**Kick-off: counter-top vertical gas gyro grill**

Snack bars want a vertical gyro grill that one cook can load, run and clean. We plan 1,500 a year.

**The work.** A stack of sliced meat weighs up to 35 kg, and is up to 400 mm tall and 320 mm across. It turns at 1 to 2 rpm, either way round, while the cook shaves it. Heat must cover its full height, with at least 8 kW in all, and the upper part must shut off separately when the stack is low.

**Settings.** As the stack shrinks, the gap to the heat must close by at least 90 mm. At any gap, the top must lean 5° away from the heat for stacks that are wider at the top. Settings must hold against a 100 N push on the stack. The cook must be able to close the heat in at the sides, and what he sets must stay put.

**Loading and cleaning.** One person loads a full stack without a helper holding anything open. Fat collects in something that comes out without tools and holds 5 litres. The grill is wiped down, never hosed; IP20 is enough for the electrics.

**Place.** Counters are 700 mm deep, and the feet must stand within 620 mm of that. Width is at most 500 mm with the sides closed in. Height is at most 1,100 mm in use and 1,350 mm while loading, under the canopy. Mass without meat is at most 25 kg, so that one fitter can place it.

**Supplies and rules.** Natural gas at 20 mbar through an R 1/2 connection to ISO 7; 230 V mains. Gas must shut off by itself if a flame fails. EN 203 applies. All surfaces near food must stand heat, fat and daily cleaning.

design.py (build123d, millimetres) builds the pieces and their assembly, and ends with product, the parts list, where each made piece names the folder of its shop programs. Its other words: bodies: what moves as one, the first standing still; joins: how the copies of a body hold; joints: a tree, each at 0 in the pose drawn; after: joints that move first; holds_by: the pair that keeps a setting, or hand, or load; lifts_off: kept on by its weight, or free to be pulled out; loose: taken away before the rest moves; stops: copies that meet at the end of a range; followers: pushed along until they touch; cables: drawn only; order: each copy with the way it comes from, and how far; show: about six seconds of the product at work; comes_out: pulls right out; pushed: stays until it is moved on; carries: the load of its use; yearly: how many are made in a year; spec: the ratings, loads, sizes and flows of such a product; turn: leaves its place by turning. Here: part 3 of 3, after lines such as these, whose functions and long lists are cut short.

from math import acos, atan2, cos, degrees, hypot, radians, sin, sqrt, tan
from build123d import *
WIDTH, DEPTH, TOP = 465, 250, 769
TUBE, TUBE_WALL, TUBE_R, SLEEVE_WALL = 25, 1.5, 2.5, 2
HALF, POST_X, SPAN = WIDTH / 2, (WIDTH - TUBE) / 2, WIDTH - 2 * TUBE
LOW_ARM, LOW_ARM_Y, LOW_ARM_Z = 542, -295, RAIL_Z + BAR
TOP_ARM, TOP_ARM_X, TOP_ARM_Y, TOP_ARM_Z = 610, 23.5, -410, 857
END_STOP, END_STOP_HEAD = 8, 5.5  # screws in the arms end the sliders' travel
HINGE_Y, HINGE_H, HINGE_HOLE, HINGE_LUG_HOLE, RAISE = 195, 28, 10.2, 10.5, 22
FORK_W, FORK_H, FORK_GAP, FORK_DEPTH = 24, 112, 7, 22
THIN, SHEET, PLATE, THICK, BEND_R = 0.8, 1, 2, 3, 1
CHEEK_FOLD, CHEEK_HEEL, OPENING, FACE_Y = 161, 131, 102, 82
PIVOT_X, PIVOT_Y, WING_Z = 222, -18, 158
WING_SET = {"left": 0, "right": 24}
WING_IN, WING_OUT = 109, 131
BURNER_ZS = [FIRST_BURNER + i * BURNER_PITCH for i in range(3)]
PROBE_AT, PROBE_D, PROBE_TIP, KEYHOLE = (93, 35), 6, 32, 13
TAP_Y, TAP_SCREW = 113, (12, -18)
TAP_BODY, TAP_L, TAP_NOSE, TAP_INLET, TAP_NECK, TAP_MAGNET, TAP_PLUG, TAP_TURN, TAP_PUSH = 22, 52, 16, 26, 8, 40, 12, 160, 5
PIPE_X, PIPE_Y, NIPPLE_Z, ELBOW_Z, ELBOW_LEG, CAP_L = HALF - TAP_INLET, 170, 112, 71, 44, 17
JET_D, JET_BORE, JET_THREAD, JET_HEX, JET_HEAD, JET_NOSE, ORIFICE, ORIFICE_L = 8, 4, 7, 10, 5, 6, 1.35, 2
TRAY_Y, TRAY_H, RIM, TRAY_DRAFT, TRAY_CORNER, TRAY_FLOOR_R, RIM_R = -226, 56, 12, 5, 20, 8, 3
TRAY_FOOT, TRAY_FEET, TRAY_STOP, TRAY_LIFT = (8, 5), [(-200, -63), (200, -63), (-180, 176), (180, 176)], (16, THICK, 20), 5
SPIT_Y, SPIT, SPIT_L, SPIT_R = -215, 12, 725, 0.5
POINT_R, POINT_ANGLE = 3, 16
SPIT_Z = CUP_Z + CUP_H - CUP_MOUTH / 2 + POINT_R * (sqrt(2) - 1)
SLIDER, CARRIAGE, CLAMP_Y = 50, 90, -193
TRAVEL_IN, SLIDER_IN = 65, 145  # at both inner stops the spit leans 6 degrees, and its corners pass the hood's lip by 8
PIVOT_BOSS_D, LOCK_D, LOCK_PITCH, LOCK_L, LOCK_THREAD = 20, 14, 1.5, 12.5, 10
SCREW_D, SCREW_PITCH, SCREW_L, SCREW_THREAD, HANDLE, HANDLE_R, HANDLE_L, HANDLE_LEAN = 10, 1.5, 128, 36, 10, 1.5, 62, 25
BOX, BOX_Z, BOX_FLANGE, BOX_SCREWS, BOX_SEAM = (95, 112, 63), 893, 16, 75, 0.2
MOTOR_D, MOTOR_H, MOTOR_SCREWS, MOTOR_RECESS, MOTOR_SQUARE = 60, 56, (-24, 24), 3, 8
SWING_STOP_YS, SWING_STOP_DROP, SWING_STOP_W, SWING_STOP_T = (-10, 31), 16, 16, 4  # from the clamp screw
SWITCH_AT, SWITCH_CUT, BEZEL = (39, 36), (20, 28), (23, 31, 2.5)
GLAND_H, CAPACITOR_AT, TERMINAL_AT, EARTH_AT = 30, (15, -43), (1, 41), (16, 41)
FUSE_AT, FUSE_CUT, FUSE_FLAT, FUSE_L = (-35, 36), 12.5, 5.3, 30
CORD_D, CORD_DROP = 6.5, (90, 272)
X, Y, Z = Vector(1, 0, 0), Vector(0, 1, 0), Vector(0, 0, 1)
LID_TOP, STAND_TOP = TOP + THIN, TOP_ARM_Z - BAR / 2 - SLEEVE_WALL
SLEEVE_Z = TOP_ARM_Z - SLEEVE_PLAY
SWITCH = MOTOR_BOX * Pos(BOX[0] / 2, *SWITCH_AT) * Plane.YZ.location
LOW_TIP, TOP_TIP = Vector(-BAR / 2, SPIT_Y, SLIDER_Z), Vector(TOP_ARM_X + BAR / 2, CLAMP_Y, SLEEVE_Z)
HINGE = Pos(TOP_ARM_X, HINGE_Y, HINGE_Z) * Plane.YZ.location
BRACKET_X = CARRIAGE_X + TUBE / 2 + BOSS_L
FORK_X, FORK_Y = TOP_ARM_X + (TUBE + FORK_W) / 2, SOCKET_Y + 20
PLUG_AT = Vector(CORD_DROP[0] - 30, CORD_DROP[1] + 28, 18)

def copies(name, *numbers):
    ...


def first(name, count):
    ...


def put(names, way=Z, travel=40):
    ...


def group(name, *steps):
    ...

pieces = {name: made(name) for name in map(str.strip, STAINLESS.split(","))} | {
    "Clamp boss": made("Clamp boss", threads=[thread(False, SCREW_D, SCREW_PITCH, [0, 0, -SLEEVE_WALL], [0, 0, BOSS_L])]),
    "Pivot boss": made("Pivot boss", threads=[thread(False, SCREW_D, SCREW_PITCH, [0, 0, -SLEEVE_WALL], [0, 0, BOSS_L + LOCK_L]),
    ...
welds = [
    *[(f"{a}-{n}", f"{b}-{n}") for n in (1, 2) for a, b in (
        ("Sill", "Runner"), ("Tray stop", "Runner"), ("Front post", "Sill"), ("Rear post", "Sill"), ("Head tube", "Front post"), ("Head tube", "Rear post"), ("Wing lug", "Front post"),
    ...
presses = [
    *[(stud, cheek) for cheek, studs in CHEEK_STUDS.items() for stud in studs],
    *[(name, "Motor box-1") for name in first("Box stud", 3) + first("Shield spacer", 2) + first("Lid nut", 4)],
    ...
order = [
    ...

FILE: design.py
    group("gas train", put("Manifold-1"), put("Manifold cap-1"), put(["Branch-1", *first("Union stub", 3)], -Y), put(first("Manifold stay", 2), Y),
          put(first("Union seal", 3), -Y), *[put([f"Gas tap-{n}", f"Tap spindle-{n}", f"Union nut-{n}"], -Y) for n in (1, 2, 3)],
          put(first("Injector", 3), -X), put("Test nipple-1", -Y), put("Inlet elbow-1", -Z), put("Dust cap-1", -X)),
    {"put": ["@gas train"], "path": [-30 * Y, 120 * X], "aside": dict.fromkeys(first("Air shutter", 3), -30 * X)}, put(first("Shutter screw", 3), Y), put(first("Stay screw", 2), -X),

    put("Left panel-1", -X), put("Right panel-1", X, 60), put(first("Tap nut", 3) + first("Tap screw", 3), X), put(first("Knob", 3), X), put(first("Knob screw", 3), -Z, 15),
    put(first("Wing washer", 2)),
    *[step for n in (1, 2) for step in (group(f"wing {n}", put(f"Wing-{n}"), put(f"Upper wing pin-{n}"), put(f"Lower wing pin-{n}", -Z)), put(f"@wing {n}"))],
    put(first("Wave washer", 2), -Z), put(first("Pivot nut", 2), -Z), put(first("Jam nut", 2), -Z),
    put("Lid-1"), put(copies("Lid screw", 1, 2), -X), put(copies("Lid screw", 3, 4), X), put("Rear cover-1", Y), put(first("Cover screw", 6), Y),
    group("stand", put("Stand plate-1"), put(first("Hinge lug", 2))), put("@stand"), put(first("Stand screw", 4)),
    group("lower screw", put("Clamp screw-1"), put("Handle-1", -X)),
    group("slider", put("Slider sleeve-1"), put("Cup-1"), put("Clamp boss-1", -X), put("Grip bar-1", X), put("Handle-3", X), put("@lower screw", -X)), put("@slider", -Y, 120), put(first("Stop screw", 2), -X),
    group("drive tube", put("Drive tube-1"), put("Coupling-1", -Z)),
    group("bracket", put("Motor bracket-1"), put("Swing stop-1", -X), put("Bearing tube-1", -Z)),
    group("box", put("Motor box-1"), put(first("Box stud", 3), -Z), put(first("Shield spacer", 2), Z, 15), put("@bracket", -Z), put("Bush-1", -Z), put("Bush-2"),
          *[{"put": names, "path": [-5 * Z, 15 * way, 40 * Z]} for names, way in ((copies("Lid nut", 1, 2), X), (copies("Lid nut", 3, 4), -X))]),
    group("lock", put("Lock nut-1"), put("Lock lever-1")),
    group("upper screw", put("Clamp screw-2"), put("Handle-2", X)),

    group("carriage", put("Carriage sleeve-1"), put("Pivot boss-1", X), put("@box", X, 120), put("@lock", X), put("@upper screw", X),
          put("@drive tube", -Z), {"put": ["Drive clip-1"], "path": [-18 * X, 70 * Z]},
          put("Capacitor-1", Z, 70), put("Terminal block-1", Z, 70), put("Earth tag-1", Z, 70), put("Lock washer-3", Z, 70), put(first("Box nut", 3), Z, 70),
          put("Cord gland-1", Y), put("Gland nut-1", -Y, 10), put(["Gearmotor-1", "Motor shaft-1"], Z, 90), put(first("Lock washer", 2), -Z), put(first("Motor screw", 2), -Z),
          put("Fuse holder-1", Y), put(["Switch-1", "Rocker-1"], X), put("Box lid-1"), put(first("Box screw", 4)), put("Heat shield-1", -Y, 120), put(first("Shield screw", 2), -Z)),
    group("hood", put("Hood-1"), put(first("Hood nut", 4), -Z, 10)),
    group("socket", put("Arm socket-1"), put("Hinge leaf-1", -Z), put("Socket nut-1"), put("Cord fork-1", X)),
    group("top arm", put("Upper arm-1"), put("Arm cap-3", -Y), put("Hood strap-1", -Z), put("@socket", Y, 130), put("Socket screw-1"),
          put("@hood", -Z), put(first("Strap screw", 4)), put("@carriage", -Y, 300), put("Stop screw-3", -X)),
    group("carrier", put("Meat disc-1"), put("Disc hub-1")),
    group("skewer", put("Spit-1"), put("Spit pin-1", -X), put("@carrier", Z, 640), put("Meat-1", Z, 640)),
    put("@skewer"), put("@top arm", Z, 120), put(first("Friction disc", 2), Y, 60), put("Hinge bolt-1", -X),
    put("Disc spring-1", X), put("Disc spring-2", X), put("Hinge nut-1", X), put("Hinge jam nut-1", X),
    group("tray", put("Tray-1"), put(first("Tray foot", 4), -Z), put("Rear insert-1"), put("Front insert-1")),
    {"put": ["@tray"], "path": [TRAY_LIFT * Z, -350 * Y]}, put("Mains plug-1"),
]


def in_box(x, y, z, way):
    return ["head", [x, SPIT_Y + y, BOX_Z + z], way]


def wire(colour, *through):
    return {"d": 1.8, "finish": f"{colour} plastic", "through": list(through)}


CORD_END = in_box(0, BOX[1] / 2 - 8, GLAND_H, -Y)
SWITCH_TABS = [(BOX[0] / 2 - 23, SWITCH_AT[0], SWITCH_AT[1] + dz) for dz in (-9, 0, 9)]
FORK_SEAT = STAND_TOP + FORK_H - FORK_DEPTH + CORD_D / 2

# Live goes through the terminal block and the fuse to the switch's middle pole; each outer pole feeds one winding and one side of the capacitor.
# The cord's earth and the motor's meet on a stud of their own
cables = [
    {"d": CORD_D, "finish": "black rubber", "through": [
        ["frame", PLUG_AT, X], ["frame", [*CORD_DROP, 70], Z], ["frame", [*CORD_DROP, 740], Z], ["frame", [CORD_DROP[0], DEPTH - 10, 785], -Y], ["frame", [82, 140, 855], [-0.3, -0.4, 1]],
        ["top arm", [FORK_X, FORK_Y, FORK_SEAT], -Y], ["top arm", [25, -25, 896], -Y], in_box(0, BOX[1] / 2 + 22, GLAND_H, -Y), CORD_END]},
    wire("brown", CORD_END, in_box(-12, 45, 15, -Z)),
    wire("blue", CORD_END, in_box(-23, 45, 15, -Z)),
    wire("green", CORD_END, in_box(20, 38, 14, X), in_box(EARTH_AT[0] + 12, EARTH_AT[1], 2.75, -X)),
    wire("green", in_box(18, 24, 12, Y), in_box(30, 33, 8, [1, 1, -1]), in_box(EARTH_AT[0] + 12, EARTH_AT[1], 2.75, -X)),
    wire("brown", in_box(-12, 37, 15, Z), in_box(-24, 30, 24, [-1, -1, 1]), in_box(FUSE_AT[0] + 1.5, BOX[1] / 2 - FUSE_L + 2, FUSE_AT[1], -X)),
    wire("brown", in_box(FUSE_AT[0] + FUSE_CUT / 2, 40, FUSE_AT[1], X), in_box(0, 39, 44, X), in_box(*SWITCH_TABS[1], X)),
    wire("red", in_box(*SWITCH_TABS[0], -X), in_box(36, 12, 14, -Y), in_box(30, -30, 28, [-1, -1, 0]), in_box(4, -43, 23, -Z)),
    wire("black", in_box(*SWITCH_TABS[2], -X), in_box(36, 12, 50, -Y), in_box(26, -34, 44, [-1, -1, 0]), in_box(-16, -43, 23, -Z)),
    wire("red", in_box(2, -41, 23, Z), in_box(0, -MOTOR_D / 2, 38, Y)),
    wire("black", in_box(-18, -41, 23, Z), in_box(-18, -24, 38, Y)),
    wire("blue", in_box(-18, 24, 38, Y), in_box(-23, 37, 15, -Z)),
    *[{"d": 2.5, "finish": "copper", "through": [
        ["frame", [PROBE_AT[0], FACE_Y + 14, z + PROBE_AT[1]], Y], ["frame", [130, 140, z - 30], [0.5, 0, -1]], ["frame", [PIPE_X, TAP_Y, z - TAP_MAGNET], Z]]} for z in BURNER_ZS],  # thermocouple leads
]

LOOSE = {"lock": 90, "upper clamp": 180, "lower clamp": 180}
UNCOUPLED = {"lift": RAISE} | LOOSE
CARRIAGE_OUT = TOP_ARM_Y + END_STOP + END_STOP_HEAD / 2 - (CLAMP_Y - CARRIAGE / 2)
SLIDER_OUT = LOW_ARM_Y + END_STOP + END_STOP_HEAD / 2 - (SPIT_Y - SLIDER / 2)
SWING_OUT, LEAN = [degrees(acos(TUBE / 2 / hypot(y, SWING_STOP_DROP)) - atan2(abs(y), SWING_STOP_DROP)) for y in SWING_STOP_YS]
WINGS = (("left", 1, -Z, WING_SET["left"]), ("right", 2, Z, WING_SET["right"]))

product = {
    "name": "Vertical gas gyro grill",
    "yearly": 1500,
    "pieces": pieces,
    "bodies": {
        "frame": [],
        "top arm": ["Upper arm-1", "Arm cap-3", "Arm socket-1", "Socket nut-1", "Socket screw-1", "Hinge leaf-1", "Cord fork-1", "Stop screw-3", "Hood strap-1", "Hood-1",
                    *first("Strap screw", 4), *first("Hood nut", 4)],
        "carriage": ["Carriage sleeve-1", "Pivot boss-1"],
        "head": ["Motor bracket-1", "Swing stop-1", "Motor box-1", "Box lid-1", "Gearmotor-1", "Heat shield-1", "Capacitor-1", "Terminal block-1", "Fuse holder-1",
                 "Earth tag-1", "Switch-1", "Cord gland-1", "Gland nut-1", "Bearing tube-1", *first("Bush", 2), *first("Box screw", 4), *first("Lid nut", 4), *first("Motor screw", 2),
                 *first("Lock washer", 3), *first("Shield spacer", 2), *first("Shield screw", 2), *first("Box stud", 3), *first("Box nut", 3)],
        "drive": ["Motor shaft-1", "Drive tube-1", "Coupling-1", "Drive clip-1"],
        "slider": ["Slider sleeve-1", "Cup-1", "Clamp boss-1", "Grip bar-1", "Handle-3"],
        "spit": ["Spit-1", "Spit pin-1", "Meat disc-1", "Disc hub-1", "Meat-1"],
        "lower screw": ["Clamp screw-1", "Handle-1"],
        "upper screw": ["Clamp screw-2", "Handle-2"],
        "lock lever": ["Lock nut-1", "Lock lever-1"],
        "rocker": ["Rocker-1"],
        "tray": ["Tray-1", *first("Tray foot", 4), "Rear insert-1", "Front insert-1"],
        **{f"knob {n}": [f"Knob-{n}", f"Knob screw-{n}", f"Tap spindle-{n}"] for n in (1, 2, 3)},
        **{f"{side} wing": [f"{name}-{n}" for name in ("Wing", "Upper wing pin", "Lower wing pin", "Pivot nut", "Jam nut")] for side, n, *_ in WINGS},
    },
    "joins": [*[[a, b, "weld"] for a, b in welds], *[[a, b, "press"] for a, b in presses], ["Switch-1", "Motor box-1", "snap"], ["Fuse holder-1", "Motor box-1", "snap"],
              ["Rear insert-1", "Tray-1", "rests"], ["Front insert-1", "Tray-1", "rests"],
              ["Spit pin-1", "Spit-1", "clamp"], ["Meat disc-1", "Spit pin-1", "rests"], ["Meat-1", "Meat disc-1", "rests"]],
    "joints": [
        {"name": "lift", "type": "hinge", "on": "frame", "moves": "top arm", "at": HINGE.position, "axis": -X, "range": [0, RAISE], "holds_by": ["Friction disc-1", "Hinge leaf-1"]},
        {"name": "distance", "type": "slide", "on": "top arm", "moves": "carriage", "at": [TOP_ARM_X, CLAMP_Y, TOP_ARM_Z], "axis": Y, "range": [CARRIAGE_OUT, TRAVEL_IN],
         "after": UNCOUPLED, "holds_by": ["Clamp screw-2", "Upper arm-1"]},
        {"name": "foot", "type": "slide", "on": "frame", "moves": "slider", "at": [0, SPIT_Y, LOW_ARM_Z], "axis": Y, "range": [SLIDER_OUT, SLIDER_IN],
         "after": UNCOUPLED, "holds_by": ["Clamp screw-1", "Lower arm-1"]},
        {"name": "swing", "type": "hinge", "on": "carriage", "moves": "head", "at": [BRACKET_X + THICK / 2, CLAMP_Y, SLEEVE_Z], "axis": X, "range": [-SWING_OUT, LEAN],
         "after": UNCOUPLED, "holds_by": ["Lock nut-1", "Motor bracket-1"]},
        {"name": "spit", "type": "hinge", "on": "head", "moves": "drive", "at": [0, SPIT_Y, BOX_Z], "axis": Z},
        {"name": "point", "type": "hinge", "on": "slider", "moves": "spit", "at": [0, SPIT_Y, SPIT_Z + POINT_R], "axis": Z, "lifts_off": True},
        {"name": "lower clamp", "type": "screw", "on": "slider", "moves": "lower screw", "at": LOW_TIP, "axis": -X, "pitch": SCREW_PITCH, "range": [0, 3600], "comes_out": True},
        {"name": "upper clamp", "type": "screw", "on": "carriage", "moves": "upper screw", "at": TOP_TIP, "axis": X, "pitch": SCREW_PITCH, "range": [0, 6120], "comes_out": True},
        {"name": "lock", "type": "screw", "on": "carriage", "moves": "lock lever", "at": TOP_TIP, "axis": X, "pitch": LOCK_PITCH, "range": [0, 2520], "comes_out": True},
        {"name": "direction", "type": "hinge", "on": "head", "moves": "rocker", "at": SWITCH.position, "axis": Y, "range": [-10, 10], "holds_by": ["Rocker-1", "Switch-1"]},
        {"name": "tray", "type": "slide", "on": "frame", "moves": "tray", "at": [0, TRAY_Y, TUBE], "axis": Z, "range": [0, TRAY_LIFT], "loose": True},  # once lifted, it slides out
        *[{"name": f"gas {n}", "type": "turn-slide", "on": "frame", "moves": f"knob {n}", "at": [HALF, TAP_Y, z], "axis": X,
           "range": {"turn": [0, TAP_TURN], "slide": [-TAP_PUSH, 0]}, "holds_by": [f"Tap spindle-{n}", f"Gas tap-{n}"]} for n, z in enumerate(BURNER_ZS, 1)],
        *[{"name": f"{side} wing", "type": "hinge", "on": "frame", "moves": f"{side} wing", "at": [axis.Z * PIVOT_X, PIVOT_Y, WING_Z], "axis": axis,
           "range": [now - WING_IN, now + WING_OUT], "holds_by": [f"Pivot nut-{n}", f"Wave washer-{n}"]} for side, n, axis, now in WINGS],
    ],
    "stops": [{"joint": joint, "at": at, "between": pair} for joint, at, *pair in (
        ("distance", CARRIAGE_OUT, "Carriage sleeve-1", "Stop screw-3"), ("distance", TRAVEL_IN, "Carriage sleeve-1", "Hood strap-1"),
        ("foot", SLIDER_OUT, "Slider sleeve-1", "Stop screw-1"), ("foot", SLIDER_IN, "Slider sleeve-1", "Stop screw-2"),
        ("swing", -SWING_OUT, "Swing stop-1", "Carriage sleeve-1"), ("swing", LEAN, "Swing stop-1", "Carriage sleeve-1"),
        ("lift", 0, "Hinge leaf-1", "Stand plate-1"), ("lift", RAISE, "Hinge leaf-1", "Stand plate-1"))],
    "followers": [{"joint": "point", "between": ["Spit-1", "Coupling-1"], "pushed": True}],
    "cables": cables,
    "order": order,
    "show": [
        {"move": {"lift": RAISE}, "seconds": 0.7},
        {"move": {"lift": 0}, "seconds": 0.7},
        {"move": {f"gas {n}.turn": 90 for n in (1, 2, 3)}, "seconds": 0.7},
        {"move": {"left wing": -25, "direction": 10}, "seconds": 0.5},
        {"move": {"spit": 360}, "seconds": 2.2, "steady": True},
        {"move": LOOSE, "seconds": 0.6},
        {"move": {"distance": 60, "foot": 60, "spit": 540}, "seconds": 1.1},
    ],
    "carries": [{"on": ["Meat disc-1"], "newtons": 400}],
    "spec": {
        "size": [None, None, 960], "volts": 230, "watts": 14, "ip": 20,
        "hot": dict.fromkeys(first("Tile", 6), 850) | dict.fromkeys(first("Burner pan", 3), 200),
        "loads": [{"joint": "spit", "newton_metres": 6}],
        "mates": [["Inlet elbow-1", "R1/2"]],
        # The three taps are alike; the top one has the longest way from the inlet
        "flows": [{"of": "natural gas", "bar": 0.02, "in": [PIPE_X - ELBOW_LEG + 8, PIPE_Y, ELBOW_Z], "out": [HALF - TAP_L, TAP_Y, BURNER_ZS[-1]],
                   "open": {"gas 3.turn": 90}, "shut": {"gas 3.turn": 0}, "bore": ORIFICE}],
    },
}
